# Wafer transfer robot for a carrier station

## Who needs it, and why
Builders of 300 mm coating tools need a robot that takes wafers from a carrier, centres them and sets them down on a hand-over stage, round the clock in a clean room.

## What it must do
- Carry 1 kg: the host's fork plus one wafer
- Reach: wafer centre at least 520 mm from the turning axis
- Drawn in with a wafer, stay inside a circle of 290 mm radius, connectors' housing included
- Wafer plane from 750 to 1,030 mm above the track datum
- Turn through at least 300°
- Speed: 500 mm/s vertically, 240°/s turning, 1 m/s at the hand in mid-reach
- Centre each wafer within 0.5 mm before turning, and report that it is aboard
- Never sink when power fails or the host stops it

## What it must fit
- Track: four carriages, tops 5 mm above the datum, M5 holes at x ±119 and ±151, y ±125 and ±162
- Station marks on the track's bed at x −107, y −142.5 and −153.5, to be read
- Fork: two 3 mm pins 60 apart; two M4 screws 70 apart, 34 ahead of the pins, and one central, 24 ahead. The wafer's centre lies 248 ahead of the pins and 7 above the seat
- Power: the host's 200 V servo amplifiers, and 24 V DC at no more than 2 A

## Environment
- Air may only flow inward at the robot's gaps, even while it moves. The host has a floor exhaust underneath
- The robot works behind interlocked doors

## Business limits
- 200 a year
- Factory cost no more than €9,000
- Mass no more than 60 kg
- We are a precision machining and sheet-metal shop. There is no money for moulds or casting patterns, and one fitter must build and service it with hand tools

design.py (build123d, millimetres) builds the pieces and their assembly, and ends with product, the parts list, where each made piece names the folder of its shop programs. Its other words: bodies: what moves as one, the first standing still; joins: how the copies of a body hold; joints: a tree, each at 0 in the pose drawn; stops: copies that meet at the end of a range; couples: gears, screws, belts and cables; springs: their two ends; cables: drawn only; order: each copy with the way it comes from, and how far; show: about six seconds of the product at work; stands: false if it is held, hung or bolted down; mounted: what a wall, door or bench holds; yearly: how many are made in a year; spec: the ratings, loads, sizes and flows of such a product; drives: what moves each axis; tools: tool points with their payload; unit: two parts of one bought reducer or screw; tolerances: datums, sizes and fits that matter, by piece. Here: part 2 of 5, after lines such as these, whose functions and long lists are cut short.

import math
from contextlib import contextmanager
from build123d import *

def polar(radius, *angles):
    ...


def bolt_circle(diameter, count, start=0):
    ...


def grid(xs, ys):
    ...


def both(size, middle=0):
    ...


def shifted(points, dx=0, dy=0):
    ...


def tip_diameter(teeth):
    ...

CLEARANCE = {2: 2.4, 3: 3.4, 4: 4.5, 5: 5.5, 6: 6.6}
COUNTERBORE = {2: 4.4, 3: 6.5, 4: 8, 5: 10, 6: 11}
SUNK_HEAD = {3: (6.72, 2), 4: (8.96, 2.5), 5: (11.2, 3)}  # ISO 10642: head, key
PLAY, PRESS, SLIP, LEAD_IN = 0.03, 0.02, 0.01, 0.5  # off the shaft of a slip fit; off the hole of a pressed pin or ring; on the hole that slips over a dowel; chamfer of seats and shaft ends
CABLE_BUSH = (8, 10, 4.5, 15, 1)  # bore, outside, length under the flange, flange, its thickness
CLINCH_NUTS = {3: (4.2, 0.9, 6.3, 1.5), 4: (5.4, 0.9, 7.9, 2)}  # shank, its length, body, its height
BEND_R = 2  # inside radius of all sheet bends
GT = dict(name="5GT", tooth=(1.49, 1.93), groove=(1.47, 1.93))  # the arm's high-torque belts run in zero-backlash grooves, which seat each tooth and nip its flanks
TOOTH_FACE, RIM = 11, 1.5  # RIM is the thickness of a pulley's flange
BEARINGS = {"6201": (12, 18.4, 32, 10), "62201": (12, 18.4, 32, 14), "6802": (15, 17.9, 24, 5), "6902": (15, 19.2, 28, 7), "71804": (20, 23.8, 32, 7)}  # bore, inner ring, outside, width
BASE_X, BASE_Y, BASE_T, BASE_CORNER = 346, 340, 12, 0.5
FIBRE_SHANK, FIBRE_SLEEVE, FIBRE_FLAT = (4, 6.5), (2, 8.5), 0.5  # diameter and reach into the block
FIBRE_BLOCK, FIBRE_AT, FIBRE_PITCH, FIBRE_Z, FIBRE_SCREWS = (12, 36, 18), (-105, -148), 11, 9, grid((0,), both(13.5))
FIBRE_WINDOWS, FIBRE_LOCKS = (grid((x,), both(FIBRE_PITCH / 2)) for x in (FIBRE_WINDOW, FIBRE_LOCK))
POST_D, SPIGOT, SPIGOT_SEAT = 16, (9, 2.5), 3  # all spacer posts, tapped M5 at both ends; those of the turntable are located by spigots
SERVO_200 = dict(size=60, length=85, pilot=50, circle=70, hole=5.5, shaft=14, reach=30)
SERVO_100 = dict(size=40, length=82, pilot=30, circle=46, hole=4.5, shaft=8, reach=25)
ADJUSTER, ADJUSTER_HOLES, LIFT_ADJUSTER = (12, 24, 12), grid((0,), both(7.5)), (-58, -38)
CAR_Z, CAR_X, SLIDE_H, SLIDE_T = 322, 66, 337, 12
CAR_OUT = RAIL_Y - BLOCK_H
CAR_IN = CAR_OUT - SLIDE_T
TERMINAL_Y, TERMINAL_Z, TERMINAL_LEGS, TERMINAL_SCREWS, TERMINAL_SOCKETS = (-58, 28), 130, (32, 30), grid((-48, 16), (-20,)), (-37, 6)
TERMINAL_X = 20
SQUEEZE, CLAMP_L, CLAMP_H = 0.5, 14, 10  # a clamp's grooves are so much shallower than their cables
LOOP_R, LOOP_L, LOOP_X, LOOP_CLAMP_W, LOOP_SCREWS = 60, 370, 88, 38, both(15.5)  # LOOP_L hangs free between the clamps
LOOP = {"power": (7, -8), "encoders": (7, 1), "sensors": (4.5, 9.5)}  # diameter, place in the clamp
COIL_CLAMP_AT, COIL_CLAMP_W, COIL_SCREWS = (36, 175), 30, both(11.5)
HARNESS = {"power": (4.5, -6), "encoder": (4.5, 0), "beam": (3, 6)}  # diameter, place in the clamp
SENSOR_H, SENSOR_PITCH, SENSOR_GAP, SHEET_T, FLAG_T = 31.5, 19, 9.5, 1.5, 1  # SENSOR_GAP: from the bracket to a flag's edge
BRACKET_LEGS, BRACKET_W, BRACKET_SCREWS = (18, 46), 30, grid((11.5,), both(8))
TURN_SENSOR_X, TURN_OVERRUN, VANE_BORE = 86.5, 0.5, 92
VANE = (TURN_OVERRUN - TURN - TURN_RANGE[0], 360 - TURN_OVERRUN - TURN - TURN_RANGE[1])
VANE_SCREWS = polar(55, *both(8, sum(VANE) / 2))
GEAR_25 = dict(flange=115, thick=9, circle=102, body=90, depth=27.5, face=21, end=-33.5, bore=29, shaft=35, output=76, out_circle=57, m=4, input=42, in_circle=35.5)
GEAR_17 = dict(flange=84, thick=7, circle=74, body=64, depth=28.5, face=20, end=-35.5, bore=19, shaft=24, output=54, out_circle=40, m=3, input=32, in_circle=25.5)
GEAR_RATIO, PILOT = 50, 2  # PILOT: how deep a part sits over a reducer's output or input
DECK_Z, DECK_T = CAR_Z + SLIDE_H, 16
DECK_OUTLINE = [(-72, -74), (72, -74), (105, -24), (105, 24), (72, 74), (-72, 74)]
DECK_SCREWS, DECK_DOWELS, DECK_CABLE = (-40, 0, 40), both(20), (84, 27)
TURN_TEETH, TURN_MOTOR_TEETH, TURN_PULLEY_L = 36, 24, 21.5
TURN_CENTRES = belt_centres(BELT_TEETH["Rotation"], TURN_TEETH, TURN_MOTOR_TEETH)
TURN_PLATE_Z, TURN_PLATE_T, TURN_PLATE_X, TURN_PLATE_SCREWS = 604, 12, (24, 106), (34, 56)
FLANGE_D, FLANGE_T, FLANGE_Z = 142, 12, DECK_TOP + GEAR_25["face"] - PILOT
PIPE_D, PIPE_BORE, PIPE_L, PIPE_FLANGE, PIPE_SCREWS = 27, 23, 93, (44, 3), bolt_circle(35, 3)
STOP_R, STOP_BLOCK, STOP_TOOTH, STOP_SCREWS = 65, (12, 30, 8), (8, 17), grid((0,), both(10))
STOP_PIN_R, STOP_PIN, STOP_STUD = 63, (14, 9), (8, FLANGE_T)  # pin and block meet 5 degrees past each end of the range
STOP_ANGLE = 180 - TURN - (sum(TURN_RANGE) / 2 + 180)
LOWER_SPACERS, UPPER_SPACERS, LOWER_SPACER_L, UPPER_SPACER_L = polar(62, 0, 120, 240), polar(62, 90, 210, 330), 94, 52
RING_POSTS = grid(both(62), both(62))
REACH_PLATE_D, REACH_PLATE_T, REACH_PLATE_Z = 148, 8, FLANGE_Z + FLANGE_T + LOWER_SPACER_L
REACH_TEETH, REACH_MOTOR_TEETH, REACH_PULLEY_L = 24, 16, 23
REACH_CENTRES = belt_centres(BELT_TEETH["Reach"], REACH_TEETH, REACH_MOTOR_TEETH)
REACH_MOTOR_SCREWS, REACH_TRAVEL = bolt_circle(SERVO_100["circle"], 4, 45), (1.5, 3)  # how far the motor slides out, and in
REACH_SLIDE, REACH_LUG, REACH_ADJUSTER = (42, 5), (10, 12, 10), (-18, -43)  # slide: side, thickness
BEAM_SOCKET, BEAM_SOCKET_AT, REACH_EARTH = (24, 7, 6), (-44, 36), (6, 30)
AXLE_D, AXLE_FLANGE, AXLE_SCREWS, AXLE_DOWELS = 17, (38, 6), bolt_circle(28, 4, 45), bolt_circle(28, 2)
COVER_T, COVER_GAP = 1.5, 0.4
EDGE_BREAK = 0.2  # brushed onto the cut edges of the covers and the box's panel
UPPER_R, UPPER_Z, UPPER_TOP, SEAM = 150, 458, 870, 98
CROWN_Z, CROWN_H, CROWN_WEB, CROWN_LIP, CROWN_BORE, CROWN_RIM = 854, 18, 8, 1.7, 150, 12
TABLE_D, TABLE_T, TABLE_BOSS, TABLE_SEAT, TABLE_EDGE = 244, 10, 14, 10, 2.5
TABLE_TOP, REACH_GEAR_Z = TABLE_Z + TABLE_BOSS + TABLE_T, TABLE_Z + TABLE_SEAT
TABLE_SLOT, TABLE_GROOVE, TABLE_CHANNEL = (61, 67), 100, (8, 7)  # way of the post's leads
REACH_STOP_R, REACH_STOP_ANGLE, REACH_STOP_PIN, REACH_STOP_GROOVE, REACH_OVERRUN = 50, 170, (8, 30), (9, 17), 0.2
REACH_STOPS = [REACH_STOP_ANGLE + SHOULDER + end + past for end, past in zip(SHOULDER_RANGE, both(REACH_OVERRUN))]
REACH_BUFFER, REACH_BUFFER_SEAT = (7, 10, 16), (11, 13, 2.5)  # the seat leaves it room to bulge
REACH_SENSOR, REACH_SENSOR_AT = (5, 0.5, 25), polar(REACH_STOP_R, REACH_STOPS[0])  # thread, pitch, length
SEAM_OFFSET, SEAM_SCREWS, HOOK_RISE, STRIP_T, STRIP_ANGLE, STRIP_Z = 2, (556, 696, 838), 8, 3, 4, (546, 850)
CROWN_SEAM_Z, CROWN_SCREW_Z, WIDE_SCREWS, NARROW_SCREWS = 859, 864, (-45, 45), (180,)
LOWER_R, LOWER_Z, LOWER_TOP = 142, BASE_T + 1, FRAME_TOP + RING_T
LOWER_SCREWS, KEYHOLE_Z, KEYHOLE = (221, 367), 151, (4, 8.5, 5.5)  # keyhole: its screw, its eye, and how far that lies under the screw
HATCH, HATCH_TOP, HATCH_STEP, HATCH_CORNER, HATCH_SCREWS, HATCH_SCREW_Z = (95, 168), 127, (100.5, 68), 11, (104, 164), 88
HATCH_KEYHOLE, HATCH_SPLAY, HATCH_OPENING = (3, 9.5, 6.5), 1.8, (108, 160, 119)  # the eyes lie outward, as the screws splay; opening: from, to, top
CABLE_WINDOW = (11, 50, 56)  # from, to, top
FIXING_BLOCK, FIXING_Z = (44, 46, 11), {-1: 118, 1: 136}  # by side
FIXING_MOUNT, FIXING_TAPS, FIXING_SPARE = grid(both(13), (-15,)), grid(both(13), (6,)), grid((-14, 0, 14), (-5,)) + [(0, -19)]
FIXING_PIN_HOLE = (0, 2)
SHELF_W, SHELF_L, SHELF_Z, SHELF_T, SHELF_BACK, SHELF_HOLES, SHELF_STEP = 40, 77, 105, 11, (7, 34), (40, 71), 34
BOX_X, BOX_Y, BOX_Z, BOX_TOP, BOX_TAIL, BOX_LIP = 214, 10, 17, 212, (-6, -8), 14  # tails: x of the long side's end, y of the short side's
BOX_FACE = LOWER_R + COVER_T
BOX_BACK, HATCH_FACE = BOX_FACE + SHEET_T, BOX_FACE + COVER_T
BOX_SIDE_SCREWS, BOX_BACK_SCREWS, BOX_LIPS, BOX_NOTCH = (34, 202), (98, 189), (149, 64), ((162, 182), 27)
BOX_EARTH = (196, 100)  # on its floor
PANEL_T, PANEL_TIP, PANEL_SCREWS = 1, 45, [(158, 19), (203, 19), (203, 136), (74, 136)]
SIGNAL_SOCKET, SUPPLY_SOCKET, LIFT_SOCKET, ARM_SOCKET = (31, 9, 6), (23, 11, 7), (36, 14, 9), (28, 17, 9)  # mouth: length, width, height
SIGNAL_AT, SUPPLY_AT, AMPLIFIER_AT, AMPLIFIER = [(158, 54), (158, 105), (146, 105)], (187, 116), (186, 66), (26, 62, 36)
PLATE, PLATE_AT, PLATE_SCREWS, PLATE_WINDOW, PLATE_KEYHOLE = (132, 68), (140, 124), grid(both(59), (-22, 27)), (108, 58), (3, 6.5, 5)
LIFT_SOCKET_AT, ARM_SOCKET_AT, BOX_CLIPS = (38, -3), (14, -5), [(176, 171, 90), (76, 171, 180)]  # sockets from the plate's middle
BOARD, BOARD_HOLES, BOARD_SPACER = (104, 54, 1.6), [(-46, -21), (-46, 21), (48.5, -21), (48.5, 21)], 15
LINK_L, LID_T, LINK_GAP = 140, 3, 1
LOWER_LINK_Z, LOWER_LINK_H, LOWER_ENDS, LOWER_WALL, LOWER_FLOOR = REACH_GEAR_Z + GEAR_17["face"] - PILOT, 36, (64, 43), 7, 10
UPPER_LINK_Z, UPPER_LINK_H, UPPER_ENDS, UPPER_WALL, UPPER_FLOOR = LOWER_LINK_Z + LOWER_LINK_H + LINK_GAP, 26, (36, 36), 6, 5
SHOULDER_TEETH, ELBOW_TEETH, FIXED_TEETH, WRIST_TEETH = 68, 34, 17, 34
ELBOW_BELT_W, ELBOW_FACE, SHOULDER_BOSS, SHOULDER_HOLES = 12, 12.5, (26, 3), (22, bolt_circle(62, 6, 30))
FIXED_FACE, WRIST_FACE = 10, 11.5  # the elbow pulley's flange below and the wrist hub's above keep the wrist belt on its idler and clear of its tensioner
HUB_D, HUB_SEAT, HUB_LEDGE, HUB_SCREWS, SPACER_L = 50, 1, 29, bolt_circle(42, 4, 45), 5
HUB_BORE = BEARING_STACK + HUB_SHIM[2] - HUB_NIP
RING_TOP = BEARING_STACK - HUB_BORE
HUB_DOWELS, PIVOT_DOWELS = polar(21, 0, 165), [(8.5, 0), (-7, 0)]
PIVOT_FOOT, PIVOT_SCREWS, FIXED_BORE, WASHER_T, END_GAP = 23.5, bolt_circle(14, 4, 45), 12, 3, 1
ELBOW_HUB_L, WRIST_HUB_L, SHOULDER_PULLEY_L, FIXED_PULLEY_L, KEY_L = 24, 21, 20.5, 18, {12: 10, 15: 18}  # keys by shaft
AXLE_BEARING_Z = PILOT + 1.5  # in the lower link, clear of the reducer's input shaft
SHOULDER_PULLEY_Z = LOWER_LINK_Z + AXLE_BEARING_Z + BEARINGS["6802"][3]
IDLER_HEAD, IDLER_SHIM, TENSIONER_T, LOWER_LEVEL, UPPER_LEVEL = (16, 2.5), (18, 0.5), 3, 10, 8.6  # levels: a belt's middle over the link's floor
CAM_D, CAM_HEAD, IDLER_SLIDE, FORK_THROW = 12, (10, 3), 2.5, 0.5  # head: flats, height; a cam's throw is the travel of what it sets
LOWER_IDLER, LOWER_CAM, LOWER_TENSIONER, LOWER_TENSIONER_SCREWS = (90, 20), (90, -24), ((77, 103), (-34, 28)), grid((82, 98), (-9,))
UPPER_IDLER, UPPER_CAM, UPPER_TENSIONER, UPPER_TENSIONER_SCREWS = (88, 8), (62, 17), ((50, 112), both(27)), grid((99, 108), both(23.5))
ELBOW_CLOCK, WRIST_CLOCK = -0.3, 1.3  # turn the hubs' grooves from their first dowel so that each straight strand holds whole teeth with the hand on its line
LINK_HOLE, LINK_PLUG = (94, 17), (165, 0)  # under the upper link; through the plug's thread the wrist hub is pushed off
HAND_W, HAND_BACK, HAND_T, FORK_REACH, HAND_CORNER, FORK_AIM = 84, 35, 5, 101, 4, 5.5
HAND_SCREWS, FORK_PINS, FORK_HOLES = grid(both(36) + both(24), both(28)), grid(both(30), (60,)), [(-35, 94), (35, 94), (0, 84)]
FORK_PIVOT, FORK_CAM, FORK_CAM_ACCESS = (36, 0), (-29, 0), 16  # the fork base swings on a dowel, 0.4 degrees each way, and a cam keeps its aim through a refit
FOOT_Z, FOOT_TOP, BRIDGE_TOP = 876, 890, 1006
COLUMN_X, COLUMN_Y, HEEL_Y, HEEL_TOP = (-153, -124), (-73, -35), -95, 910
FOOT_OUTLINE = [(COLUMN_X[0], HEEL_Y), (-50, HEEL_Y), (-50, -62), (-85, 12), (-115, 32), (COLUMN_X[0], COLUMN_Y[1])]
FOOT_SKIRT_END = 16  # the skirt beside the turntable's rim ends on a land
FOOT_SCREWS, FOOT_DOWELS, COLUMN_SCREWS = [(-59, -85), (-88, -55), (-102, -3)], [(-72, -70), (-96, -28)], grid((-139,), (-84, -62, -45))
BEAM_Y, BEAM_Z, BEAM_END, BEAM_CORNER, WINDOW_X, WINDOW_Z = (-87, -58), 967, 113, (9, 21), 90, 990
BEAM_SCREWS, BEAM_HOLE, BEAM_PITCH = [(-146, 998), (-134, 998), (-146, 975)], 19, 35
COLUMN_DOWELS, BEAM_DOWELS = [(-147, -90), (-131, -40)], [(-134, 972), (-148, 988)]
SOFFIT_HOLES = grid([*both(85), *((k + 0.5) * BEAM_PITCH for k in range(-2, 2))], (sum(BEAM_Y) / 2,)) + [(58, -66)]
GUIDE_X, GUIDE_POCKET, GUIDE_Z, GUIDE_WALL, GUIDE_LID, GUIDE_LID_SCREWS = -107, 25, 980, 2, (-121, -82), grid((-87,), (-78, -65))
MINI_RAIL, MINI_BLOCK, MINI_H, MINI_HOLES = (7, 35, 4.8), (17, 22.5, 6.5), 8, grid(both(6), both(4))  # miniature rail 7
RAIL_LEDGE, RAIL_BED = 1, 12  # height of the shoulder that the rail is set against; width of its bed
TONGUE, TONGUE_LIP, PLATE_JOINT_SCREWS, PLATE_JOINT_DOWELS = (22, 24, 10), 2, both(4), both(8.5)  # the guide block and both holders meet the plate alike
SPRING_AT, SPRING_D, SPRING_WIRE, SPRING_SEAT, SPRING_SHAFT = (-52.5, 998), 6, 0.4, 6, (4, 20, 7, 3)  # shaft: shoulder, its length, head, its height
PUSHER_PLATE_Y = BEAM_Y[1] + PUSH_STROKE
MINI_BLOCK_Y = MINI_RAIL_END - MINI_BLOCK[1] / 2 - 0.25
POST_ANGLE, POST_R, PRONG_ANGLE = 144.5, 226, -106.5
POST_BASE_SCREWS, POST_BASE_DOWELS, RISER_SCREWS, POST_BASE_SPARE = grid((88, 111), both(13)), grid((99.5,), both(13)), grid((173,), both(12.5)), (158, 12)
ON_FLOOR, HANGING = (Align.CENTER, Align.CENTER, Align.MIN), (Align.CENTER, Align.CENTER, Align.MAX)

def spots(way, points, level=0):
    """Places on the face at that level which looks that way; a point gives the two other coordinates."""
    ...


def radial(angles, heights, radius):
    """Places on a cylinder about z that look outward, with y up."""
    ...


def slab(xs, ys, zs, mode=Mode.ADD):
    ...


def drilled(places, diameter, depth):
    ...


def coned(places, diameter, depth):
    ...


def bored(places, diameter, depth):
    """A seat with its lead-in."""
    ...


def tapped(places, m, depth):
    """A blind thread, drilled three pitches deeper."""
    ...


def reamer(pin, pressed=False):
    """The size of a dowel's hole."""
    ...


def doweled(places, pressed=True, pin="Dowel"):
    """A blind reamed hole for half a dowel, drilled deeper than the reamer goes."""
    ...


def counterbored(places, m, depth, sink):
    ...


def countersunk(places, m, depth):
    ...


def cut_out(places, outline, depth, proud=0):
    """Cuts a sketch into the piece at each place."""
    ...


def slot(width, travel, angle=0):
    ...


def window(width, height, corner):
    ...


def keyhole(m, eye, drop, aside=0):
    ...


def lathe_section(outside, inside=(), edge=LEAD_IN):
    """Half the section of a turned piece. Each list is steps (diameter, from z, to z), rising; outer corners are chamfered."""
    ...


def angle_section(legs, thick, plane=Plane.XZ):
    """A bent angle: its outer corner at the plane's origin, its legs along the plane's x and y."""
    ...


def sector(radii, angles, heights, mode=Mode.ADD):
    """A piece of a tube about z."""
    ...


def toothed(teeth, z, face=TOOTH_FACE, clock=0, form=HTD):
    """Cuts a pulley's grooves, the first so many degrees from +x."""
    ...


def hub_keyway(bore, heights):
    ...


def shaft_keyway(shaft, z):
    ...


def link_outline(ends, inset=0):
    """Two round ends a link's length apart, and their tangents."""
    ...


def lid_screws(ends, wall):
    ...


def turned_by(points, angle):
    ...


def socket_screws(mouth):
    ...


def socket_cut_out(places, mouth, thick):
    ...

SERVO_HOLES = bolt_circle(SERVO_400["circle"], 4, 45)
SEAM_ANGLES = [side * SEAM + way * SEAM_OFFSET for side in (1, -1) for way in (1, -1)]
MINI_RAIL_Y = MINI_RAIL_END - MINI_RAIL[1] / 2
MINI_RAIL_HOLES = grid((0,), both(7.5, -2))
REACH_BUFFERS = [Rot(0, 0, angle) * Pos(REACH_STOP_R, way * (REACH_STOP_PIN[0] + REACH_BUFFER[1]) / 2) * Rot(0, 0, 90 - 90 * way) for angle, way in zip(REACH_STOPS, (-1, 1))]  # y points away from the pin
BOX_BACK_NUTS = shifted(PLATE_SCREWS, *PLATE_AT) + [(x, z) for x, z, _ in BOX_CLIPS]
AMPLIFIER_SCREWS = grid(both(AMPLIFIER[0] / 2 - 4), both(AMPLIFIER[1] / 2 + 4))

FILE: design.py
def grooved_clamp(width, cables, screws):
    """Squeezes cables that run along y against the face at z = 0."""
    with BuildPart() as clamp:
        Box(width, CLAMP_L, CLAMP_H, align=ON_FLOOR)
        for d, x in cables.values():
            slab(both(d / 2, x), both(CLAMP_L / 2), (0, d - SQUEEZE), Mode.SUBTRACT)
        drilled(spots("-Z", grid(screws, (0,))), CLEARANCE[3], CLAMP_H)
    return clamp.part


def make_cable_clamp():
    return grooved_clamp(LOOP_CLAMP_W, LOOP, LOOP_SCREWS)


def make_coil_clamp():
    return grooved_clamp(COIL_CLAMP_W, HARNESS, COIL_SCREWS)


def terminal_sockets():
    return [(Pos(TERMINAL_X, y) * Rot(0, 0, 90), mouth) for y, mouth in zip(TERMINAL_SOCKETS, (ARM_SOCKET, SIGNAL_SOCKET))]


def make_terminal_bracket():  # the rotation unit's harness unplugs here
    with BuildPart() as bracket:
        extrude(angle_section(TERMINAL_LEGS, SHEET_T, Plane((0, TERMINAL_Y[0], 0), (1, 0, 0), (0, 1, 0))), amount=TERMINAL_Y[1] - TERMINAL_Y[0], dir=(0, 1, 0))
        drilled(spots("-X", TERMINAL_SCREWS), CLEARANCE[3], SHEET_T)
        for place, mouth in terminal_sockets():
            socket_cut_out([place], mouth, SHEET_T)
    return bracket.part


# ---- Rotation and reach drives ----------------------------------------------------------------------
def make_rotation_base():
    middle = both(CAR_OUT - SLIDE_T / 2)
    with BuildPart() as deck:
        with BuildSketch():
            Polygon(*DECK_OUTLINE, align=None)
            fillet(vertices(), 6)
        extrude(amount=DECK_T)
        bored(spots("+Z", [(0, 0)], DECK_T), GEAR_25["body"], DECK_T)
        drilled(spots("-Z", bolt_circle(GEAR_25["circle"], 12) + shifted(STOP_SCREWS, -STOP_R) + shifted(BRACKET_SCREWS, TURN_SENSOR_X)), 4, DECK_T)
        counterbored(spots("+Z", grid(DECK_SCREWS, middle), DECK_T), 6, DECK_T, 6.5)
        counterbored(spots("-Z", RING_POSTS), 5, DECK_T, 9)
        doweled(spots("-Z", grid(DECK_DOWELS, middle[1:])), pressed=False)
        drilled(spots("-Z", [DECK_CABLE]), CABLE_BUSH[1] - 0.1, DECK_T)
    return deck.part


def make_rotation_motor_plate():  # slides in the slide plates' slots
    (near, far), half, nose = TURN_PLATE_X, CAR_IN - 0.05, SERVO_200["size"] / 2 + 1
    with BuildPart() as plate:
        with BuildSketch():
            Polygon((near, -half), (CAR_X, -half), (far, -nose), (far, nose), (CAR_X, half), (near, half), align=None)
        extrude(amount=TURN_PLATE_T)
        bored(spots("-Z", [(TURN_CENTRES, 0)]), SERVO_200["pilot"], TURN_PLATE_T)
        drilled(spots("-Z", shifted(SERVO_HOLES, TURN_CENTRES)), 5, TURN_PLATE_T)
        edge = grid(TURN_PLATE_SCREWS, (TURN_PLATE_T / 2,))
        tapped(spots("+Y", edge, half) + spots("-Y", edge, -half), 5, 10)
    return plate.part


def input_pulley(teeth, length, gear, recess):
    """Sits over a reducer's input end; the screws' heads lie in the recess."""
    with BuildPart() as pulley:
        inside = [(gear["input"] + 1, 0, recess)] * (recess > 0) + [(gear["bore"], recess, length - PILOT), (gear["input"], length - PILOT, length)]
        revolve(lathe_section([(tip_diameter(teeth), 0, TOOTH_FACE), (round(tip_diameter(teeth)) + 5, TOOTH_FACE, length)], inside, 0.3), Axis.Z)
        toothed(teeth, 0)
        drilled(spots("-Z", bolt_circle(gear["in_circle"], 6)), CLEARANCE[3], length)
    return pulley.part


def make_rotation_pulley():
    return input_pulley(TURN_TEETH, TURN_PULLEY_L, GEAR_25, 3.5)


def make_reach_pulley():
    return input_pulley(REACH_TEETH, REACH_PULLEY_L, GEAR_17, 0)


def make_rotation_flange():
    with BuildPart() as flange:
        inside = [(GEAR_25["output"], 0, PILOT), (GEAR_25["shaft"] + 5, PILOT, 2 * PILOT), (PIPE_D, 2 * PILOT, FLANGE_T)]
        revolve(lathe_section([(FLANGE_D, 0, FLANGE_T)], inside), Axis.Z)
        counterbored(spots("+Z", bolt_circle(GEAR_25["out_circle"], 12), FLANGE_T), 4, FLANGE_T, 4.5)
        counterbored(spots("-Z", LOWER_SPACERS), 5, FLANGE_T, 5.5)
        bored(spots("+Z", LOWER_SPACERS, FLANGE_T), SPIGOT[0], SPIGOT_SEAT)
        drilled(spots("-Z", polar(STOP_PIN_R, STOP_ANGLE)), STOP_STUD[0], FLANGE_T)
        drilled(spots("-Z", VANE_SCREWS + PIPE_SCREWS), 3, FLANGE_T)
    return flange.part


def make_cable_pipe():  # lines the reducer's spinning bore; z = 0 lies on the rotation flange
    across, thick = PIPE_FLANGE
    with BuildPart() as pipe:
        revolve(lathe_section([(PIPE_D - 0.1, thick - PIPE_L, 0), (across, 0, thick)], [(PIPE_BORE, thick - PIPE_L, thick)]), Axis.Z)
        drilled(spots("+Z", PIPE_SCREWS, thick), CLEARANCE[3], thick)
    return pipe.part


def make_stopper_block():
    with BuildPart() as block:
        Box(*STOP_BLOCK, align=ON_FLOOR)
        Box(STOP_BLOCK[0], *STOP_TOOTH, align=ON_FLOOR)
        counterbored(spots("+Z", STOP_SCREWS, STOP_BLOCK[2]), 4, STOP_BLOCK[2], 4.5)
    return block.part


def make_rotation_flag():  # the vane, about the rotation axis
    with BuildPart() as flag:
        sector((VANE_BORE / 2, TURN_SENSOR_X - SENSOR_GAP), VANE, (0, FLAG_T))
        drilled(spots("-Z", VANE_SCREWS), CLEARANCE[3], FLAG_T)
    return flag.part


def make_reach_plate():
    (out, back), thick = REACH_TRAVEL, REACH_PLATE_T
    motor = (back - out) / 2 - REACH_CENTRES
    with BuildPart() as plate:
        Cylinder(REACH_PLATE_D / 2, thick, align=ON_FLOOR)
        bored(spots("-Z", [(0, 0)]), AXLE_D, thick)
        drilled(spots("-Z", AXLE_DOWELS), reamer("Dowel", pressed=True), thick)
        drilled(spots("-Z", AXLE_SCREWS + shifted(ADJUSTER_HOLES, *REACH_ADJUSTER) + [REACH_EARTH]), 4, thick)
        drilled(spots("-Z", LOWER_SPACERS + UPPER_SPACERS), CLEARANCE[5], thick)
        bored(spots("-Z", LOWER_SPACERS) + spots("+Z", UPPER_SPACERS, thick), SPIGOT[0], SPIGOT_SEAT)
        cut_out(spots("-Z", [BEAM_SOCKET_AT]), window(BEAM_SOCKET[0] + 1.5, BEAM_SOCKET[1] + 1.5, 2), thick)
        drilled(spots("-Z", shifted(socket_screws(BEAM_SOCKET), *BEAM_SOCKET_AT)), CLEARANCE[2], thick)
        cut_out(spots("-Z", [(motor, 0)]), slot(SERVO_100["pilot"] + 0.2, out + back), thick)
        cut_out(spots("-Z", shifted(REACH_MOTOR_SCREWS, motor)), slot(CLEARANCE[4], out + back), thick)
    return plate.part


def make_reach_motor_slide():  # takes the motor's screws, which come from below; a jack screw bears on its lug
    (side, thick), (length, width, height) = REACH_SLIDE, REACH_LUG
    xs, ys = (side / 2 - length, side / 2), both(width / 2, REACH_ADJUSTER[1] + 3)
    with BuildPart() as slide:
        extrude(window(side, side, 4), amount=thick)
        slab(xs, (ys[0], 0), (0, thick))
        fillet(slide.edges().filter_by(Axis.Z).sort_by_distance((xs[0], -side / 2, thick / 2))[0], 4)
        slab(xs, ys, (0, height))
        drilled(spots("-Z", [(0, 0)]), SERVO_100["pilot"], thick)
        drilled(spots("-Z", REACH_MOTOR_SCREWS), 4, thick)
    return slide.part


AXLE_SHOULDER = LOWER_LINK_Z + AXLE_BEARING_Z - REACH_PLATE_Z
AXLE_TOP = SHOULDER_PULLEY_Z + SHOULDER_PULLEY_L - END_GAP - REACH_PLATE_Z
AXLE_KEY_Z = AXLE_TOP - KEY_L[BEARINGS["6802"][0]] / 2 - 1


def make_shoulder_axle():  # stands still on the turntable and holds the shoulder pulley through the reducer's bore
    journal = BEARINGS["6802"][0]
    with BuildPart() as axle:
        revolve(lathe_section([(AXLE_FLANGE[0], -AXLE_FLANGE[1], 0), (AXLE_D - PLAY, 0, AXLE_SHOULDER), (journal - PLAY / 2, AXLE_SHOULDER, AXLE_TOP)], edge=0.3), Axis.Z)
        drilled(spots("+Z", AXLE_SCREWS), CLEARANCE[4], AXLE_FLANGE[1])
        drilled(spots("+Z", AXLE_DOWELS), reamer("Dowel"), AXLE_FLANGE[1])  # the dowels carry the torque and fix the line of reach
        tapped(spots("+Z", [(0, 0)], AXLE_TOP), 4, 9)
        shaft_keyway(journal, AXLE_KEY_Z)
    return axle.part


# ---- Column top and covers -------------------------------------------------------------------------------------
def make_top_ring():
    with BuildPart() as ring:
        outside = [(2 * UPPER_R - 0.04, 0, CROWN_H - CROWN_LIP), (2 * (UPPER_R + COVER_T), CROWN_H - CROWN_LIP, CROWN_H)]
        revolve(lathe_section(outside, [(2 * (UPPER_R - CROWN_RIM), 0, CROWN_H - CROWN_WEB), (CROWN_BORE, CROWN_H - CROWN_WEB, CROWN_H)]), Axis.Z)
        countersunk(spots("+Z", RING_POSTS, CROWN_H), 5, CROWN_WEB)  # under the turntable
        tapped(radial(WIDE_SCREWS + NARROW_SCREWS, [CROWN_SCREW_Z - CROWN_Z], UPPER_R) + radial(SEAM_ANGLES, [CROWN_SEAM_Z - CROWN_Z], UPPER_R), 3, 7)
    return ring.part


def make_turntable():
    top, (width, depth) = TABLE_BOSS + TABLE_T, TABLE_CHANNEL
    with BuildPart() as table:
        inside = [(GEAR_17["body"], 0, TABLE_SEAT), (GEAR_17["flange"] + 2, TABLE_SEAT, top)]
        revolve(lathe_section([(REACH_PLATE_D, 0, TABLE_BOSS), (TABLE_D, TABLE_BOSS, top)], inside), Axis.Z)
        with Locations((0, 0, top - TABLE_EDGE)):
            Cylinder(TABLE_D / 2, TABLE_EDGE, align=ON_FLOOR, mode=Mode.SUBTRACT)
        with Locations((0, 0, top - TABLE_EDGE)):
            Cone(TABLE_D / 2, TABLE_D / 2 - TABLE_EDGE, TABLE_EDGE, align=ON_FLOOR)
        bored(spots("+Z", [(0, 0)], top), inside[1][0], top - TABLE_SEAT)
        drilled(spots("-Z", bolt_circle(GEAR_17["circle"], 12)), 3, TABLE_SEAT)
        counterbored(spots("+Z", UPPER_SPACERS, top), 5, top, top - 8)
        bored(spots("-Z", UPPER_SPACERS), SPIGOT[0], SPIGOT_SEAT)
        drilled(spots("+Z", LOWER_SPACERS, top), COUNTERBORE[5], top)  # the reach plate's screws go in through these
        with BuildSketch(Plane.XY.offset(top)):
            with BuildLine():
                track = CenterArc((0, 0), REACH_STOP_R, REACH_STOPS[0], REACH_STOPS[1] - REACH_STOPS[0])
            SlotArc(track, REACH_STOP_GROOVE[0])
        extrude(amount=-REACH_STOP_GROOVE[1], mode=Mode.SUBTRACT)
        cut_out([spot * Pos(0, (REACH_BUFFER[1] - REACH_BUFFER_SEAT[1]) / 2, top) for spot in REACH_BUFFERS], window(*REACH_BUFFER_SEAT), REACH_STOP_GROOVE[1])
        drilled(spots("-Z", REACH_SENSOR_AT), REACH_SENSOR[0], top)
        drilled(spots("+Z", FOOT_SCREWS + turned_by(POST_BASE_SCREWS, POST_ANGLE), top), 4, TABLE_T)
        doweled(spots("+Z", FOOT_DOWELS + turned_by(POST_BASE_DOWELS, POST_ANGLE), top))
        for end, deep in ((TABLE_SLOT[1], top), (TABLE_GROOVE, depth)):
            cut_out(spots("+Z", polar((TABLE_SLOT[0] + end) / 2, POST_ANGLE), top), slot(width, end - TABLE_SLOT[0], POST_ANGLE), deep)
    return table.part


def seam_gap(radius):
    return math.degrees(COVER_GAP / 2 / radius)


def break_edges(sheet, edge):
    """Chamfers the outline of both faces of a cut sheet."""
    if edge:
        chamfer([rim for skin in sheet.faces().sort_by(SortBy.AREA)[-2:] for rim in skin.outer_wire().edges()], edge)


def upper_cover(start, end, top_screws, seam_screws):
    """z = 0 at its lower edge."""
    outer, gap = UPPER_R + COVER_T, seam_gap(UPPER_R)
    with BuildPart() as cover:
        sector((UPPER_R, outer), (start + gap, end - gap), (0, UPPER_TOP - UPPER_Z))
        drilled(radial(top_screws, [CROWN_SCREW_Z - UPPER_Z], outer), CLEARANCE[3], 3 * COVER_T)
        cut_out(radial(seam_screws, [CROWN_SEAM_Z + 2 - UPPER_Z], outer), slot(CLEARANCE[3], 4, 90), 3 * COVER_T)
    return cover.part


def make_wide_upper_cover(edge=EDGE_BREAK):
    edges = both(SEAM - SEAM_OFFSET)
    with BuildPart() as cover:
        add(upper_cover(-SEAM, SEAM, WIDE_SCREWS, edges))
        drilled(radial(edges, [z - UPPER_Z for z in SEAM_SCREWS], UPPER_R + COVER_T), CLEARANCE[3], 3 * COVER_T)
        break_edges(cover, edge)
    return cover.part


def make_narrow_upper_cover(edge=EDGE_BREAK):  # hooks over the seam screws
    edges, width = both(180 - SEAM - SEAM_OFFSET, 180), CLEARANCE[3]
    with BuildPart() as cover:
        add(upper_cover(SEAM, 360 - SEAM, NARROW_SCREWS, edges))
        for angle, way in zip(edges, (-1, 1)):
            with BuildSketch(mode=Mode.PRIVATE) as hook:
                with Locations((0, HOOK_RISE / 2)):
                    SlotCenterToCenter(HOOK_RISE, width, rotation=90)
                with Locations((way * HOOK_RISE / 2, HOOK_RISE)):
                    SlotCenterToCenter(HOOK_RISE, width)
            cut_out(radial([angle], [z - UPPER_Z for z in SEAM_SCREWS], UPPER_R + COVER_T), hook.sketch_local, 3 * COVER_T)
        break_edges(cover, edge)
    return cover.part


def make_seam_strip():  # behind each seam of the upper cover
    with BuildPart() as strip:
        sector((UPPER_R - STRIP_T, UPPER_R), both(STRIP_ANGLE), (0, STRIP_Z[1] - STRIP_Z[0]))
        drilled(radial(both(SEAM_OFFSET), [z - STRIP_Z[0] for z in SEAM_SCREWS], UPPER_R), 3, 2 * STRIP_T)
    return strip.part


def lower_cover(start):
    """Half the lower cover, z = 0 on the floor; each seam screw holds both halves."""
    gap = seam_gap(LOWER_R)
    with BuildPart() as cover:
        sector((LOWER_R, BOX_FACE), (start + gap, start + 180 - gap), (LOWER_Z, LOWER_TOP))
        cut_out(radial((90, -90), LOWER_SCREWS, BOX_FACE), keyhole(*KEYHOLE), 3 * COVER_T)
        drilled(radial([90], BOX_BACK_SCREWS, BOX_FACE), CLEARANCE[4], 3 * COVER_T)
        for side, z in FIXING_Z.items():
            cut_out(radial([90 * side], [z], BOX_FACE), window(FIXING_BLOCK[0] + 2, FIXING_BLOCK[1] + 2, 1), 5 * COVER_T)
    return cover.part


def make_box_side_cover(edge=EDGE_BREAK):
    with BuildPart() as cover:
        add(lower_cover(-90))
        drilled(radial([0], BOX_SIDE_SCREWS, BOX_FACE), CLEARANCE[4], 3 * COVER_T)
        sector(both(5, LOWER_R), CABLE_WINDOW[:2], (0, CABLE_WINDOW[2]), Mode.SUBTRACT)
        break_edges(cover, edge)
    return cover.part


def make_hatch_side_cover(edge=EDGE_BREAK):
    with BuildPart() as cover:
        add(lower_cover(90))
        sector(both(5, LOWER_R), HATCH_OPENING[:2], (0, HATCH_OPENING[2]), Mode.SUBTRACT)
        drilled(radial(HATCH_SCREWS, [HATCH_SCREW_Z], BOX_FACE), CLEARANCE[HATCH_KEYHOLE[0]], 3 * COVER_T)
        drilled(radial([180], LOWER_SCREWS[:1], BOX_FACE), CLEARANCE[4], 3 * COVER_T)
        cut_out(radial([180], (KEYHOLE_Z, LOWER_SCREWS[1]), BOX_FACE), keyhole(*KEYHOLE), 3 * COVER_T)
        break_edges(cover, edge)
    return cover.part

def make_hatch():  # laps over the cover, so it is free to lift off its keyholes
    with BuildPart() as hatch:
        sector((BOX_FACE, HATCH_FACE), HATCH, (LOWER_Z, HATCH_TOP))
        sector(both(9, BOX_FACE), (90, HATCH_STEP[0]), (HATCH_STEP[1], 2 * HATCH_TOP), Mode.SUBTRACT)
        with BuildSketch(mode=Mode.PRIVATE) as corner:
            Polygon((-HATCH_CORNER, -2 * HATCH_CORNER), (2 * HATCH_CORNER, HATCH_CORNER), (-HATCH_CORNER, HATCH_CORNER), align=None)
        cut_out(radial([HATCH_STEP[0]], [HATCH_TOP], BOX_FACE), corner.sketch_local, 9, 9)
        for angle, aside in zip(HATCH_SCREWS, both(HATCH_SPLAY)):
            cut_out(radial([angle], [HATCH_SCREW_Z], HATCH_FACE), keyhole(*HATCH_KEYHOLE, aside), 3 * COVER_T)
    return hatch.part


def make_fixing_block():  # takes the fixing bracket on either side of the column
    thick = FIXING_BLOCK[2]
    with BuildPart() as block:
        Box(*FIXING_BLOCK, align=ON_FLOOR)
        counterbored(spots("+Z", FIXING_MOUNT, thick), 4, thick, 6)
        drilled(spots("-Z", FIXING_TAPS), 5, thick)
        drilled(spots("-Z", FIXING_SPARE), CLEARANCE[4], thick)
        drilled(spots("-Z", [FIXING_PIN_HOLE]), CLEARANCE[3], thick)
    return block.part


def make_fixing_bracket():  # reaches toward -y
    xs = [x for x, _ in FIXING_TAPS]
    with BuildPart() as bracket:
        slab(both(SHELF_W / 2), (-SHELF_L, 0), (0, SHELF_T))
        slab(both(SHELF_W / 2), (-SHELF_BACK[0], 0), (0, SHELF_BACK[1]))
        slab(both(SHELF_W / 2), (-SHELF_L, -SHELF_STEP), (0, 1), Mode.SUBTRACT)
        drilled(spots("+Y", shifted(FIXING_TAPS, 0, FIXING_Z[-1] - SHELF_Z)), CLEARANCE[5], SHELF_BACK[0])
        drilled(spots("-Z", grid(xs, (-SHELF_HOLES[0],))), 8.5, SHELF_T)
        drilled(spots("-Z", grid(xs, (-SHELF_HOLES[1],))), CLEARANCE[4], SHELF_T)
        cut_out(spots("+Z", grid(xs, (-SHELF_L,)), SHELF_T), slot(9, 2 * (SHELF_L - SHELF_HOLES[1]), 90), 6)
    return bracket.part


def make_fibre_block():  # a screw on each head's flat turns its light down the window, and locks it there
    length, _, height = FIBRE_BLOCK
    with BuildPart() as block:
        Box(*FIBRE_BLOCK, align=ON_FLOOR)
        counterbored(spots("+Z", FIBRE_SCREWS, height), 3, height, 3.5)
        drilled(spots("+Z", FIBRE_LOCKS, height), 4, height - FIBRE_Z)
        drilled(spots("+X", grid(both(FIBRE_PITCH / 2), (FIBRE_Z,)), length / 2), FIBRE_SHANK[0] + 0.1, FIBRE_SLEEVE[1] + 1.5)
        drilled(spots("-Z", FIBRE_WINDOWS), CLEARANCE[3], FIBRE_Z)
    return block.part


# ---- Connector box ---------------------------------------------------------------------------------------------
def make_box_cover():
    t, outer = SHEET_T, BEND_R + SHEET_T
    edge, lip_end = BOX_TOP - outer, BOX_X - outer - 1
    middle, floor_half = (BOX_Y + BOX_BACK) / 2, (BOX_BACK - BOX_Y) / 2 - 2 * outer
    with BuildPart() as box:
        with BuildSketch(Plane.XY.offset(BOX_Z)) as plan:
            Polygon((BOX_FACE, BOX_TAIL[1]), (BOX_FACE + t, BOX_TAIL[1]), (BOX_FACE + t, BOX_Y), (BOX_X, BOX_Y), (BOX_X, BOX_BACK), (BOX_TAIL[0], BOX_BACK),
                    (BOX_TAIL[0], BOX_FACE), (BOX_X - t, BOX_FACE), (BOX_X - t, BOX_Y + t), (BOX_FACE, BOX_Y + t), align=None)
            for radius, bends in ((BEND_R, [(BOX_FACE + t, BOX_Y), (BOX_X - t, BOX_FACE), (BOX_X - t, BOX_Y + t)]), (outer, [(BOX_X, BOX_Y), (BOX_X, BOX_BACK), (BOX_FACE, BOX_Y + t)])):
                fillet([plan.vertices().sort_by_distance((*p, 0))[0] for p in bends], radius)
        extrude(amount=edge - BOX_Z)
        slab((BOX_X - t, BOX_X), (BOX_Y + outer + 1, BOX_BACK - outer - 1), (edge, BOX_TOP))
        for start, y, way in ((BOX_LIPS[0], BOX_Y, 1), (BOX_LIPS[1], BOX_BACK, -1)):  # lips under the panel
            extrude(angle_section((BOX_LIP, outer + 1), t, Plane((start, y, BOX_TOP), (0, way, 0), (-way, 0, 0))), amount=lip_end - start, dir=(1, 0, 0))
        slab((BOX_X - t, BOX_X), both(floor_half + t, middle), (BOX_Z, BOX_Z + outer + 1), Mode.SUBTRACT)
        floor = Plane((BOX_X, middle, BOX_Z), (-1, 0, 0), (0, 1, 0))  # closes the box where it overhangs the base plate
        extrude(angle_section((BOX_X - BASE_X / 2, outer + 1), t, floor), amount=floor_half, both=True)
        drilled(spots("+Z", PANEL_SCREWS, BOX_TOP), CLINCH_NUTS[3][0], t)
        drilled(spots("+X", grid((0,), BOX_SIDE_SCREWS), BOX_FACE + t) + spots("+Y", grid((0,), BOX_BACK_SCREWS), BOX_BACK), CLEARANCE[4], t)
        cut_out(spots("+Y", [(0, FIXING_Z[1])], BOX_BACK), window(FIXING_BLOCK[0] + 4, FIXING_BLOCK[1] + 4, 1), t)
        cut_out(spots("+Y", [PLATE_AT], BOX_BACK), window(*PLATE_WINDOW, 2), t)  # behind the connector plate
        slab(BOX_NOTCH[0], (BOX_FACE, BOX_BACK), (BOX_Z, BOX_NOTCH[1]), Mode.SUBTRACT)
        drilled(spots("-Z", [BOX_EARTH], BOX_Z), CLINCH_NUTS[4][0], t)
        drilled(spots("+Y", BOX_BACK_NUTS, BOX_BACK), CLINCH_NUTS[3][0], t)
    return box.part


def panel_sockets():
    return [(Pos(p) * Rot(0, 0, 90), SIGNAL_SOCKET) for p in SIGNAL_AT] + [(Pos(SUPPLY_AT), SUPPLY_SOCKET)]


def make_box_panel(edge=EDGE_BREAK):  # z = 0 is its upper face
    with BuildPart() as panel:
        slab((PANEL_TIP, BOX_X), (BOX_Y, BOX_BACK), (-PANEL_T, 0))
        drilled(spots("+Z", [(0, 0)]), 2 * (BOX_FACE + 1.5), PANEL_T)
        break_edges(panel, edge)
        drilled(spots("+Z", PANEL_SCREWS + shifted(AMPLIFIER_SCREWS, *AMPLIFIER_AT)), CLEARANCE[3], PANEL_T)
        cut_out(spots("+Z", [AMPLIFIER_AT]), window(AMPLIFIER[0] - 1, AMPLIFIER[1] - 1, 0.8), PANEL_T)
        for place, mouth in panel_sockets():
            socket_cut_out([place], mouth, PANEL_T)
    return panel.part


def plate_sockets():
    return [(Pos(-x, z) * Rot(0, 0, 90), mouth) for (x, z), mouth in ((LIFT_SOCKET_AT, LIFT_SOCKET), (ARM_SOCKET_AT, ARM_SOCKET))]


def make_connector_plate():  # as seen from outside, z = 0 its outer face
    with BuildPart() as plate:
        extrude(window(*PLATE, 2), amount=-PANEL_T)
        cut_out(spots("+Z", PLATE_SCREWS), keyhole(*PLATE_KEYHOLE), PANEL_T)
        drilled(spots("+Z", [(-x, z) for x, z in BOARD_HOLES]), CLEARANCE[3], PANEL_T)
        for place, mouth in plate_sockets():
            socket_cut_out([place], mouth, PANEL_T)
    return plate.part


def make_junction_board():
    with BuildPart() as board:
        Box(*BOARD, align=ON_FLOOR)
        drilled(spots("-Z", BOARD_HOLES), 3.2, BOARD[2])
    return board.part


# ---- Arm -------------------------------------------------------------------------------------------------------
def link_tray(ends, height, wall, floor, idler):
    """What both links share: the belt's room, the lid's threads and the next pivot's seat."""
    top = height - LID_T
    with BuildPart() as tray:
        extrude(link_outline(ends), amount=top)
        cut_out(spots("+Z", [(0, 0)], top), link_outline(ends, wall), top - floor)
        tapped(spots("+Z", lid_screws(ends, wall), top), 3, 7)
        drilled(spots("+Z", [(LINK_L, 0)], floor), PIVOT_FOOT, HUB_SEAT)
        cut_out(spots("+Z", [idler], floor), slot(COUNTERBORE[3], 2 * IDLER_SLIDE, 90), 1)  # clears the tip of the idler's screw
    return tray.part


def make_lower_link():
    with BuildPart() as link:
        add(link_tray(LOWER_ENDS, LOWER_LINK_H, LOWER_WALL, LOWER_FLOOR, LOWER_IDLER))
        drilled(spots("-Z", shifted(PIVOT_SCREWS, LINK_L)), CLEARANCE[3], LOWER_FLOOR)
        drilled(spots("-Z", shifted(PIVOT_DOWELS, LINK_L)), reamer("Pivot dowel"), LOWER_FLOOR)
        bored(spots("-Z", [(0, 0)]), GEAR_17["output"], PILOT)
        drilled(spots("-Z", [(0, 0)]), GEAR_17["shaft"] + 5, AXLE_BEARING_Z)
        bored(spots("+Z", [(0, 0)], LOWER_FLOOR), BEARINGS["6802"][2], LOWER_FLOOR)  # the axle's bearing floats in it
        counterbored(spots("+Z", bolt_circle(GEAR_17["out_circle"], 12), LOWER_FLOOR), 3, LOWER_FLOOR, 3.5)
        tapped(spots("+Z", LOWER_TENSIONER_SCREWS + [LOWER_CAM], LOWER_FLOOR), 3, 6)
        drilled(spots("-Z", polar(REACH_STOP_R, REACH_STOP_ANGLE)), REACH_STOP_PIN[0] - PRESS, LOWER_FLOOR)
    return link.part


def make_upper_link():
    with BuildPart() as link:
        add(link_tray(UPPER_ENDS, UPPER_LINK_H, UPPER_WALL, UPPER_FLOOR, UPPER_IDLER))
        countersunk(spots("-Z", shifted(PIVOT_SCREWS, LINK_L)), 3, UPPER_FLOOR)
        cut_out(spots("-Z", UPPER_TENSIONER_SCREWS), slot(CLEARANCE[3], 2 * IDLER_SLIDE, 90), UPPER_FLOOR)
        cut_out(spots("-Z", UPPER_TENSIONER_SCREWS), slot(COUNTERBORE[3], 2 * IDLER_SLIDE, 90), UPPER_FLOOR - 3)  # the heads are sunk to pass over the lower link
        drilled(spots("-Z", [LINK_HOLE]), CLEARANCE[3], 2)
        drilled(spots("-Z", [LINK_PLUG, UPPER_CAM]), 3, UPPER_FLOOR)
        coned(spots("-Z", [LINK_PLUG]), SUNK_HEAD[3][0], (SUNK_HEAD[3][0] - 3) / 2)
        drilled(spots("-Z", [(0, 0)]), HUB_D, HUB_SEAT)
        drilled(spots("-Z", [(0, 0)]), HUB_LEDGE, UPPER_FLOOR)
        drilled(spots("-Z", HUB_SCREWS), CLEARANCE[3], UPPER_FLOOR)
        drilled(spots("-Z", HUB_DOWELS), reamer("Pivot dowel"), UPPER_FLOOR)
    return link.part


def link_lid(ends, wall):
    with BuildPart() as lid:
        extrude(link_outline(ends), amount=LID_T)
        drilled(spots("-Z", [(LINK_L, 0)]), HUB_D + 1.5, LID_T)  # a gap seal round the hub
        countersunk(spots("+Z", lid_screws(ends, wall), LID_T), 3, LID_T)
    return lid.part


def make_lower_lid():
    return link_lid(LOWER_ENDS, LOWER_WALL)


def make_upper_lid():
    return link_lid(UPPER_ENDS, UPPER_WALL)


def make_shoulder_pulley():  # its nose bears on the axle's bearing
    bore, tips, end = BEARINGS["6802"][0], tip_diameter(SHOULDER_TEETH), SHOULDER_PULLEY_L - SHOULDER_BOSS[1]
    start = end - ELBOW_FACE
    with BuildPart() as pulley:
        outside = [(bore + 2.5, 0, start - RIM), (round(tips) + 4, start - RIM, start), (tips, start, end), (SHOULDER_BOSS[0], end, SHOULDER_PULLEY_L)]
        revolve(lathe_section(outside, [(bore, 0, SHOULDER_PULLEY_L)], 0.3), Axis.Z)
        toothed(SHOULDER_TEETH, start, ELBOW_FACE, form=GT)
        hub_keyway(bore, (0, SHOULDER_PULLEY_L))
        drilled(spots("-Z", SHOULDER_HOLES[1]), SHOULDER_HOLES[0], SHOULDER_PULLEY_L)
    return pulley.part


def make_elbow_pulley():  # stands still on the lower link and drives the wrist
    tips, start = tip_diameter(FIXED_TEETH), FIXED_PULLEY_L - FIXED_FACE
    with BuildPart() as pulley:
        revolve(lathe_section([(PIVOT_FOOT, 0, start - RIM), (round(tips) + 4, start - RIM, start), (tips, start, FIXED_PULLEY_L)], [(FIXED_BORE, 0, FIXED_PULLEY_L)], 0.3), Axis.Z)
        toothed(FIXED_TEETH, start, FIXED_FACE, form=GT)
        hub_keyway(FIXED_BORE, (0, FIXED_PULLEY_L))
    return pulley.part


def pivot_hub(teeth, length, face, clock):
    """A pulley that carries the next link, with a preloaded pair of bearings pressed in; z = 0 is the face that the link is screwed to."""
    tips, rim = tip_diameter(teeth), face - length
    with BuildPart() as hub:
        outside = [(tips, -length, rim), (round(tips) + 4, rim, rim + RIM), (HUB_D - PLAY, rim + RIM, 0)]
        revolve(lathe_section(outside, [(HUB_LEDGE, -length, -HUB_BORE), (BEARINGS["71804"][2] - PRESS / 2, -HUB_BORE, 0)], 0.3), Axis.Z)
        toothed(teeth, -length, face, clock, GT)
        tapped(spots("+Z", HUB_SCREWS), 3, 7)
        doweled(spots("+Z", HUB_DOWELS), pin="Pivot dowel")
    return hub.part


def make_elbow_hub():
    return pivot_hub(ELBOW_TEETH, ELBOW_HUB_L, ELBOW_FACE, ELBOW_CLOCK)


def make_wrist_hub():
    return pivot_hub(WRIST_TEETH, WRIST_HUB_L, WRIST_FACE, WRIST_CLOCK)


def pivot_post(foot, stub):
    """Carries a hub's inner rings; z = 0 is level with the hub's face."""
    end = RING_TOP - END_GAP
    with BuildPart() as post:
        steps = [(PIVOT_FOOT - PLAY, -foot, -HUB_BORE), (BEARINGS["71804"][0] - PLAY / 2, -HUB_BORE, end)]
        revolve(lathe_section(steps + [(FIXED_BORE - PLAY, end, end + stub)] * (stub > 0), edge=0.3), Axis.Z)
        tapped(spots("-Z", PIVOT_SCREWS, -foot), 3, 8)
        tapped(spots("+Z", [(0, 0)], end + stub), 4, 9)
    return post.part


ELBOW_FOOT, WRIST_FOOT = LOWER_LINK_H + LINK_GAP + 2 * HUB_SEAT - LOWER_FLOOR, UPPER_LINK_H + LINK_GAP + 2 * HUB_SEAT - UPPER_FLOOR
ELBOW_KEY_Z = KEY_L[FIXED_BORE] / 2 + 1


def make_elbow_post():
    with BuildPart() as post:
        add(pivot_post(ELBOW_FOOT, FIXED_PULLEY_L))
        shaft_keyway(FIXED_BORE, ELBOW_KEY_Z)
        doweled(spots("-Z", PIVOT_DOWELS, -ELBOW_FOOT), pin="Pivot dowel")
    return post.part


def make_wrist_post():
    return pivot_post(WRIST_FOOT, 0)


def spacer_ring(outside, bore, stock):
    """A pair's two spacers are ground to length together, which keeps its preload."""
    with BuildPart() as ring:
        revolve(lathe_section([(outside, -stock, SPACER_L + stock)], [(bore, -stock, SPACER_L + stock)], 0.2 + stock), Axis.Z)
    return ring.part


def make_inner_spacer(stock=0):
    return spacer_ring(PIVOT_FOOT, BEARINGS["71804"][0] + 0.1, stock)


def make_outer_spacer(stock=0):
    return spacer_ring(BEARINGS["71804"][2] - 0.1, HUB_LEDGE - 1, stock)


def make_end_washer():  # clamps what sits on a post or the axle
    with BuildPart() as washer:
        revolve(lathe_section([(PIVOT_FOOT, 0, WASHER_T)], edge=0.3), Axis.Z)
        countersunk(spots("+Z", [(0, 0)], WASHER_T), 4, WASHER_T)
    return washer.part


def idler_slide(outline, idler, cam):
    """Slides across a link's floor and carries the idler; x and y as in the link."""
    with BuildPart() as plate:
        slab(*outline, (0, TENSIONER_T))
        fillet(plate.edges().filter_by(Axis.Z), 3)
        drilled(spots("-Z", [idler]), 4, TENSIONER_T)
        cut_out(spots("-Z", [cam]), slot(CAM_D + 0.2, 2 * IDLER_SLIDE), TENSIONER_T)
    return plate.part


def make_tensioner():  # of the elbow belt; it is set and locked from above, with the lid swung aside
    with BuildPart() as plate:
        add(idler_slide(LOWER_TENSIONER, LOWER_IDLER, LOWER_CAM))
        cut_out(spots("-Z", LOWER_TENSIONER_SCREWS), slot(CLEARANCE[3], 2 * IDLER_SLIDE, 90), TENSIONER_T)
    return plate.part


def make_wrist_tensioner():  # it is set from above and locked from below, with the arm run out
    with BuildPart() as plate:
        add(idler_slide(UPPER_TENSIONER, UPPER_IDLER, UPPER_CAM))
        drilled(spots("-Z", UPPER_TENSIONER_SCREWS), 3, TENSIONER_T)
    return plate.part


def idler_pin(size):
    """Its head clamps the idler's inner ring on a shim; z = 0 lies on the tensioner."""
    (bore, _, _, width), (head, thick) = BEARINGS[size], IDLER_HEAD
    top = IDLER_SHIM[1] + width
    with BuildPart() as pin:
        revolve(lathe_section([(bore - PLAY / 2, IDLER_SHIM[1] / 2, top), (head, top, top + thick)], edge=0.2), Axis.Z)
        countersunk(spots("+Z", [(0, 0)], top + thick), 4, top + thick)
    return pin.part


def make_idler_pin():
    return idler_pin("6201")


def make_elbow_idler_pin():
    return idler_pin("62201")


def setting_cam(thick, throw):
    """Lies in a slot of the plate that it sets; a spanner turns it about its screw, which then locks it."""
    with BuildPart() as cam:
        Cylinder((CAM_D - PLAY) / 2, thick, align=ON_FLOOR)
        with BuildSketch(Plane.XY.offset(thick)):
            RegularPolygon(CAM_HEAD[0] / 2, 6, major_radius=False)
        extrude(amount=CAM_HEAD[1])
        drilled(spots("-Z", [(-throw, 0)]), 3.1, thick + CAM_HEAD[1])
    return cam.part


def make_tension_cam():
    return setting_cam(TENSIONER_T, IDLER_SLIDE)


def make_aiming_cam():
    return setting_cam(HAND_T, FORK_THROW)


def hand_plate(front):
    with BuildPart() as plate:
        slab(both(HAND_W / 2), (-HAND_BACK, front), (0, HAND_T))
        chamfer(plate.edges().filter_by(Axis.Z).group_by(Axis.Y)[-1], HAND_CORNER)
    return plate.part


def make_arm_end_plate():
    with BuildPart() as plate:
        add(hand_plate(HAND_BACK))
        drilled(spots("-Z", HAND_SCREWS), 4, HAND_T)
        # the seat on the wrist hub
        drilled(spots("-Z", [(0, 0)]), HUB_D, HUB_SEAT)
        drilled(spots("-Z", [(0, 0)]), HUB_LEDGE, HAND_T)
        counterbored(spots("+Z", HUB_SCREWS, HAND_T), 3, HAND_T, 2)
        drilled(spots("-Z", HUB_DOWELS), reamer("Pivot dowel"), HAND_T)
        # the fork base's pivot and cam
        drilled(spots("-Z", [FORK_PIVOT]), reamer("Pivot dowel", pressed=True), HAND_T)
        drilled(spots("-Z", [FORK_CAM]), 3, HAND_T)
    return plate.part


def make_fork_base():  # the host's fork sits on its two pins and three threads
    with BuildPart() as plate:
        add(hand_plate(FORK_REACH))
        drilled(spots("-Z", HAND_SCREWS), FORK_AIM, HAND_T)
        drilled(spots("-Z", [FORK_PIVOT]), reamer("Pivot dowel"), HAND_T)
        cut_out(spots("-Z", [FORK_CAM]), slot(CAM_D, 4 * FORK_THROW), HAND_T)
        drilled(spots("-Z", FORK_HOLES), 4, HAND_T)
        drilled(spots("-Z", FORK_PINS), reamer("Fork pin", pressed=True), HAND_T)
    return plate.part


def make_fork_holder():
    with BuildPart() as plate:
        add(hand_plate(HAND_BACK))
        drilled(spots("-Z", HAND_SCREWS), CLEARANCE[4], HAND_T)
        drilled(spots("-Z", [FORK_CAM]), FORK_CAM_ACCESS, HAND_T)
    return plate.part


# ---- Centring bridge -------------------------------------------------------------------------------------------
def make_bridge_foot():
    top, step = FOOT_TOP - FOOT_Z, TABLE_TOP - FOOT_Z
    with BuildPart() as foot:
        with BuildSketch():
            Polygon(*FOOT_OUTLINE, align=None)
        extrude(amount=top)
        drilled(spots("-Z", [(0, 0)]), TABLE_D + 2, step)
        slab((COLUMN_X[0], 0), (FOOT_SKIRT_END, TABLE_D / 2), (0, step), Mode.SUBTRACT)
        drilled(spots("-Z", FOOT_SCREWS), CLEARANCE[4], top)
        drilled(spots("-Z", FOOT_DOWELS), reamer("Dowel"), top)
        doweled(spots("+Z", COLUMN_DOWELS, top))
        counterbored(spots("-Z", COLUMN_SCREWS), 5, top, 5.5)
    return foot.part


def make_bridge_column():
    with BuildPart() as column:
        with BuildSketch(Plane.YZ.offset(COLUMN_X[0])) as side:
            heel, top = HEEL_TOP - FOOT_TOP, BRIDGE_TOP - FOOT_TOP
            Polygon((HEEL_Y, 0), (COLUMN_Y[1], 0), (COLUMN_Y[1], top), (COLUMN_Y[0], top), (COLUMN_Y[0], heel), (HEEL_Y, heel), align=None)
            fillet(side.vertices().sort_by_distance((COLUMN_Y[0], heel, 0))[0], 6.5)
        extrude(amount=COLUMN_X[1] - COLUMN_X[0])
        tapped(spots("-Z", COLUMN_SCREWS), 5, 13)
        tapped(spots("-Y", shifted(BEAM_SCREWS, 0, -FOOT_TOP), COLUMN_Y[0]), 4, 13)
        doweled(spots("-Z", COLUMN_DOWELS), pressed=False)
        doweled(spots("-Y", shifted(BEAM_DOWELS, 0, -FOOT_TOP), COLUMN_Y[0]))
    return column.part


def make_bridge_beam():
    (back, front), top, soffit, floor = BEAM_Y, BRIDGE_TOP - BEAM_Z, WINDOW_Z - BEAM_Z, GUIDE_Z - BEAM_Z
    middle, notch = (back + front) / 2, COLUMN_X[1] + 0.5
    with BuildPart() as beam:
        with BuildSketch():
            Polygon((COLUMN_X[0], back), (BEAM_END - BEAM_CORNER[0], back), (BEAM_END, back + BEAM_CORNER[1]), (BEAM_END, front),
                    (notch, front), (notch, COLUMN_Y[0]), (COLUMN_X[0], COLUMN_Y[0]), align=None)
        extrude(amount=top)
        drilled(spots("-Z", [(notch - 3, COLUMN_Y[0] + 3)]), 9, top)  # clears the column's corner
        slab(both(WINDOW_X), BEAM_Y, (0, soffit), Mode.SUBTRACT)
        drilled(spots("-Z", [(k * BEAM_PITCH, middle) for k in range(-2, 3)]), BEAM_HOLE, top)
        drilled(spots("-Z", SOFFIT_HOLES, soffit), CLEARANCE[3], 3)
        drilled(spots("-Y", shifted(BEAM_SCREWS, 0, -BEAM_Z), back), CLEARANCE[4], COLUMN_Y[0] - back)
        # the dowels, the slide's pocket and the spring's seat
        doweled(spots("+Y", shifted(BEAM_DOWELS, 0, -BEAM_Z), COLUMN_Y[0]), pressed=False)
        depth = 2 * (front - back - GUIDE_WALL)
        cut_out(spots("+Z", [(GUIDE_X, front)], top), window(GUIDE_POCKET, depth, 4), top - floor - RAIL_LEDGE)
        cut_out(spots("+Z", [(GUIDE_X + (RAIL_BED - MINI_RAIL[0]) / 2, front)], top), window(RAIL_BED, depth, 4), top - floor)
        cut_out(spots("+Z", [(GUIDE_X, back + GUIDE_WALL + 4)], top), window(RAIL_BED + 4, 8, 3.5), top - floor)  # clears the rail's corners
        cut_out(spots("+Z", [(sum(GUIDE_LID) / 2, front)], top), window(GUIDE_LID[1] - GUIDE_LID[0], depth, 4), SHEET_T)
        tapped(spots("+Z", shifted(MINI_RAIL_HOLES, GUIDE_X, MINI_RAIL_Y), floor), 2, 5)
        tapped(spots("+Z", GUIDE_LID_SCREWS, top - SHEET_T), 3, 7)
        seat = shifted([SPRING_AT], 0, -BEAM_Z)
        drilled(spots("+Y", seat, front), SPRING_D + 1, SPRING_SEAT)
        tapped(spots("+Y", seat, front - SPRING_SEAT), 3, 8)
    return beam.part


def make_guide_lid():
    width, depth = GUIDE_LID[1] - GUIDE_LID[0] - 0.6, BEAM_Y[1] - BEAM_Y[0] - GUIDE_WALL - 0.3
    with BuildPart() as lid:
        with BuildSketch():
            with Locations((sum(GUIDE_LID) / 2, BEAM_Y[1] - depth / 2)):
                Rectangle(width, depth)
            fillet(vertices().group_by(Axis.Y)[0], 4)
        extrude(amount=SHEET_T)
        drilled(spots("-Z", GUIDE_LID_SCREWS), CLEARANCE[3], SHEET_T)
    return lid.part


def make_guide_block():  # joins the pusher plate to the slide, origin over the slide's middle
    width, length, height = TONGUE
    front = PUSHER_PLATE_Y - MINI_BLOCK_Y
    with BuildPart() as block:
        slab(both(width / 2), (front - length, front), (0, height))
        slab((MINI_BLOCK[0] / 2, width / 2), (front - length, front), (-TONGUE_LIP, 0))  # lies against the slide's datum side
        counterbored(spots("+Z", MINI_HOLES, height), 2, height, height - 4)
        tapped(spots("+Y", grid(PLATE_JOINT_SCREWS, (height / 2,)), front), 3, 7)
        doweled(spots("+Y", grid(PLATE_JOINT_DOWELS, (height / 2,)), front), pin="Pusher dowel")
    return block.part


TONGUE_SCREWS, TONGUE_DOWELS = (grid([GUIDE_X + x for x in xs], (GUIDE_Z + MINI_H + TONGUE[2] / 2,)) for xs in (PLATE_JOINT_SCREWS, PLATE_JOINT_DOWELS))
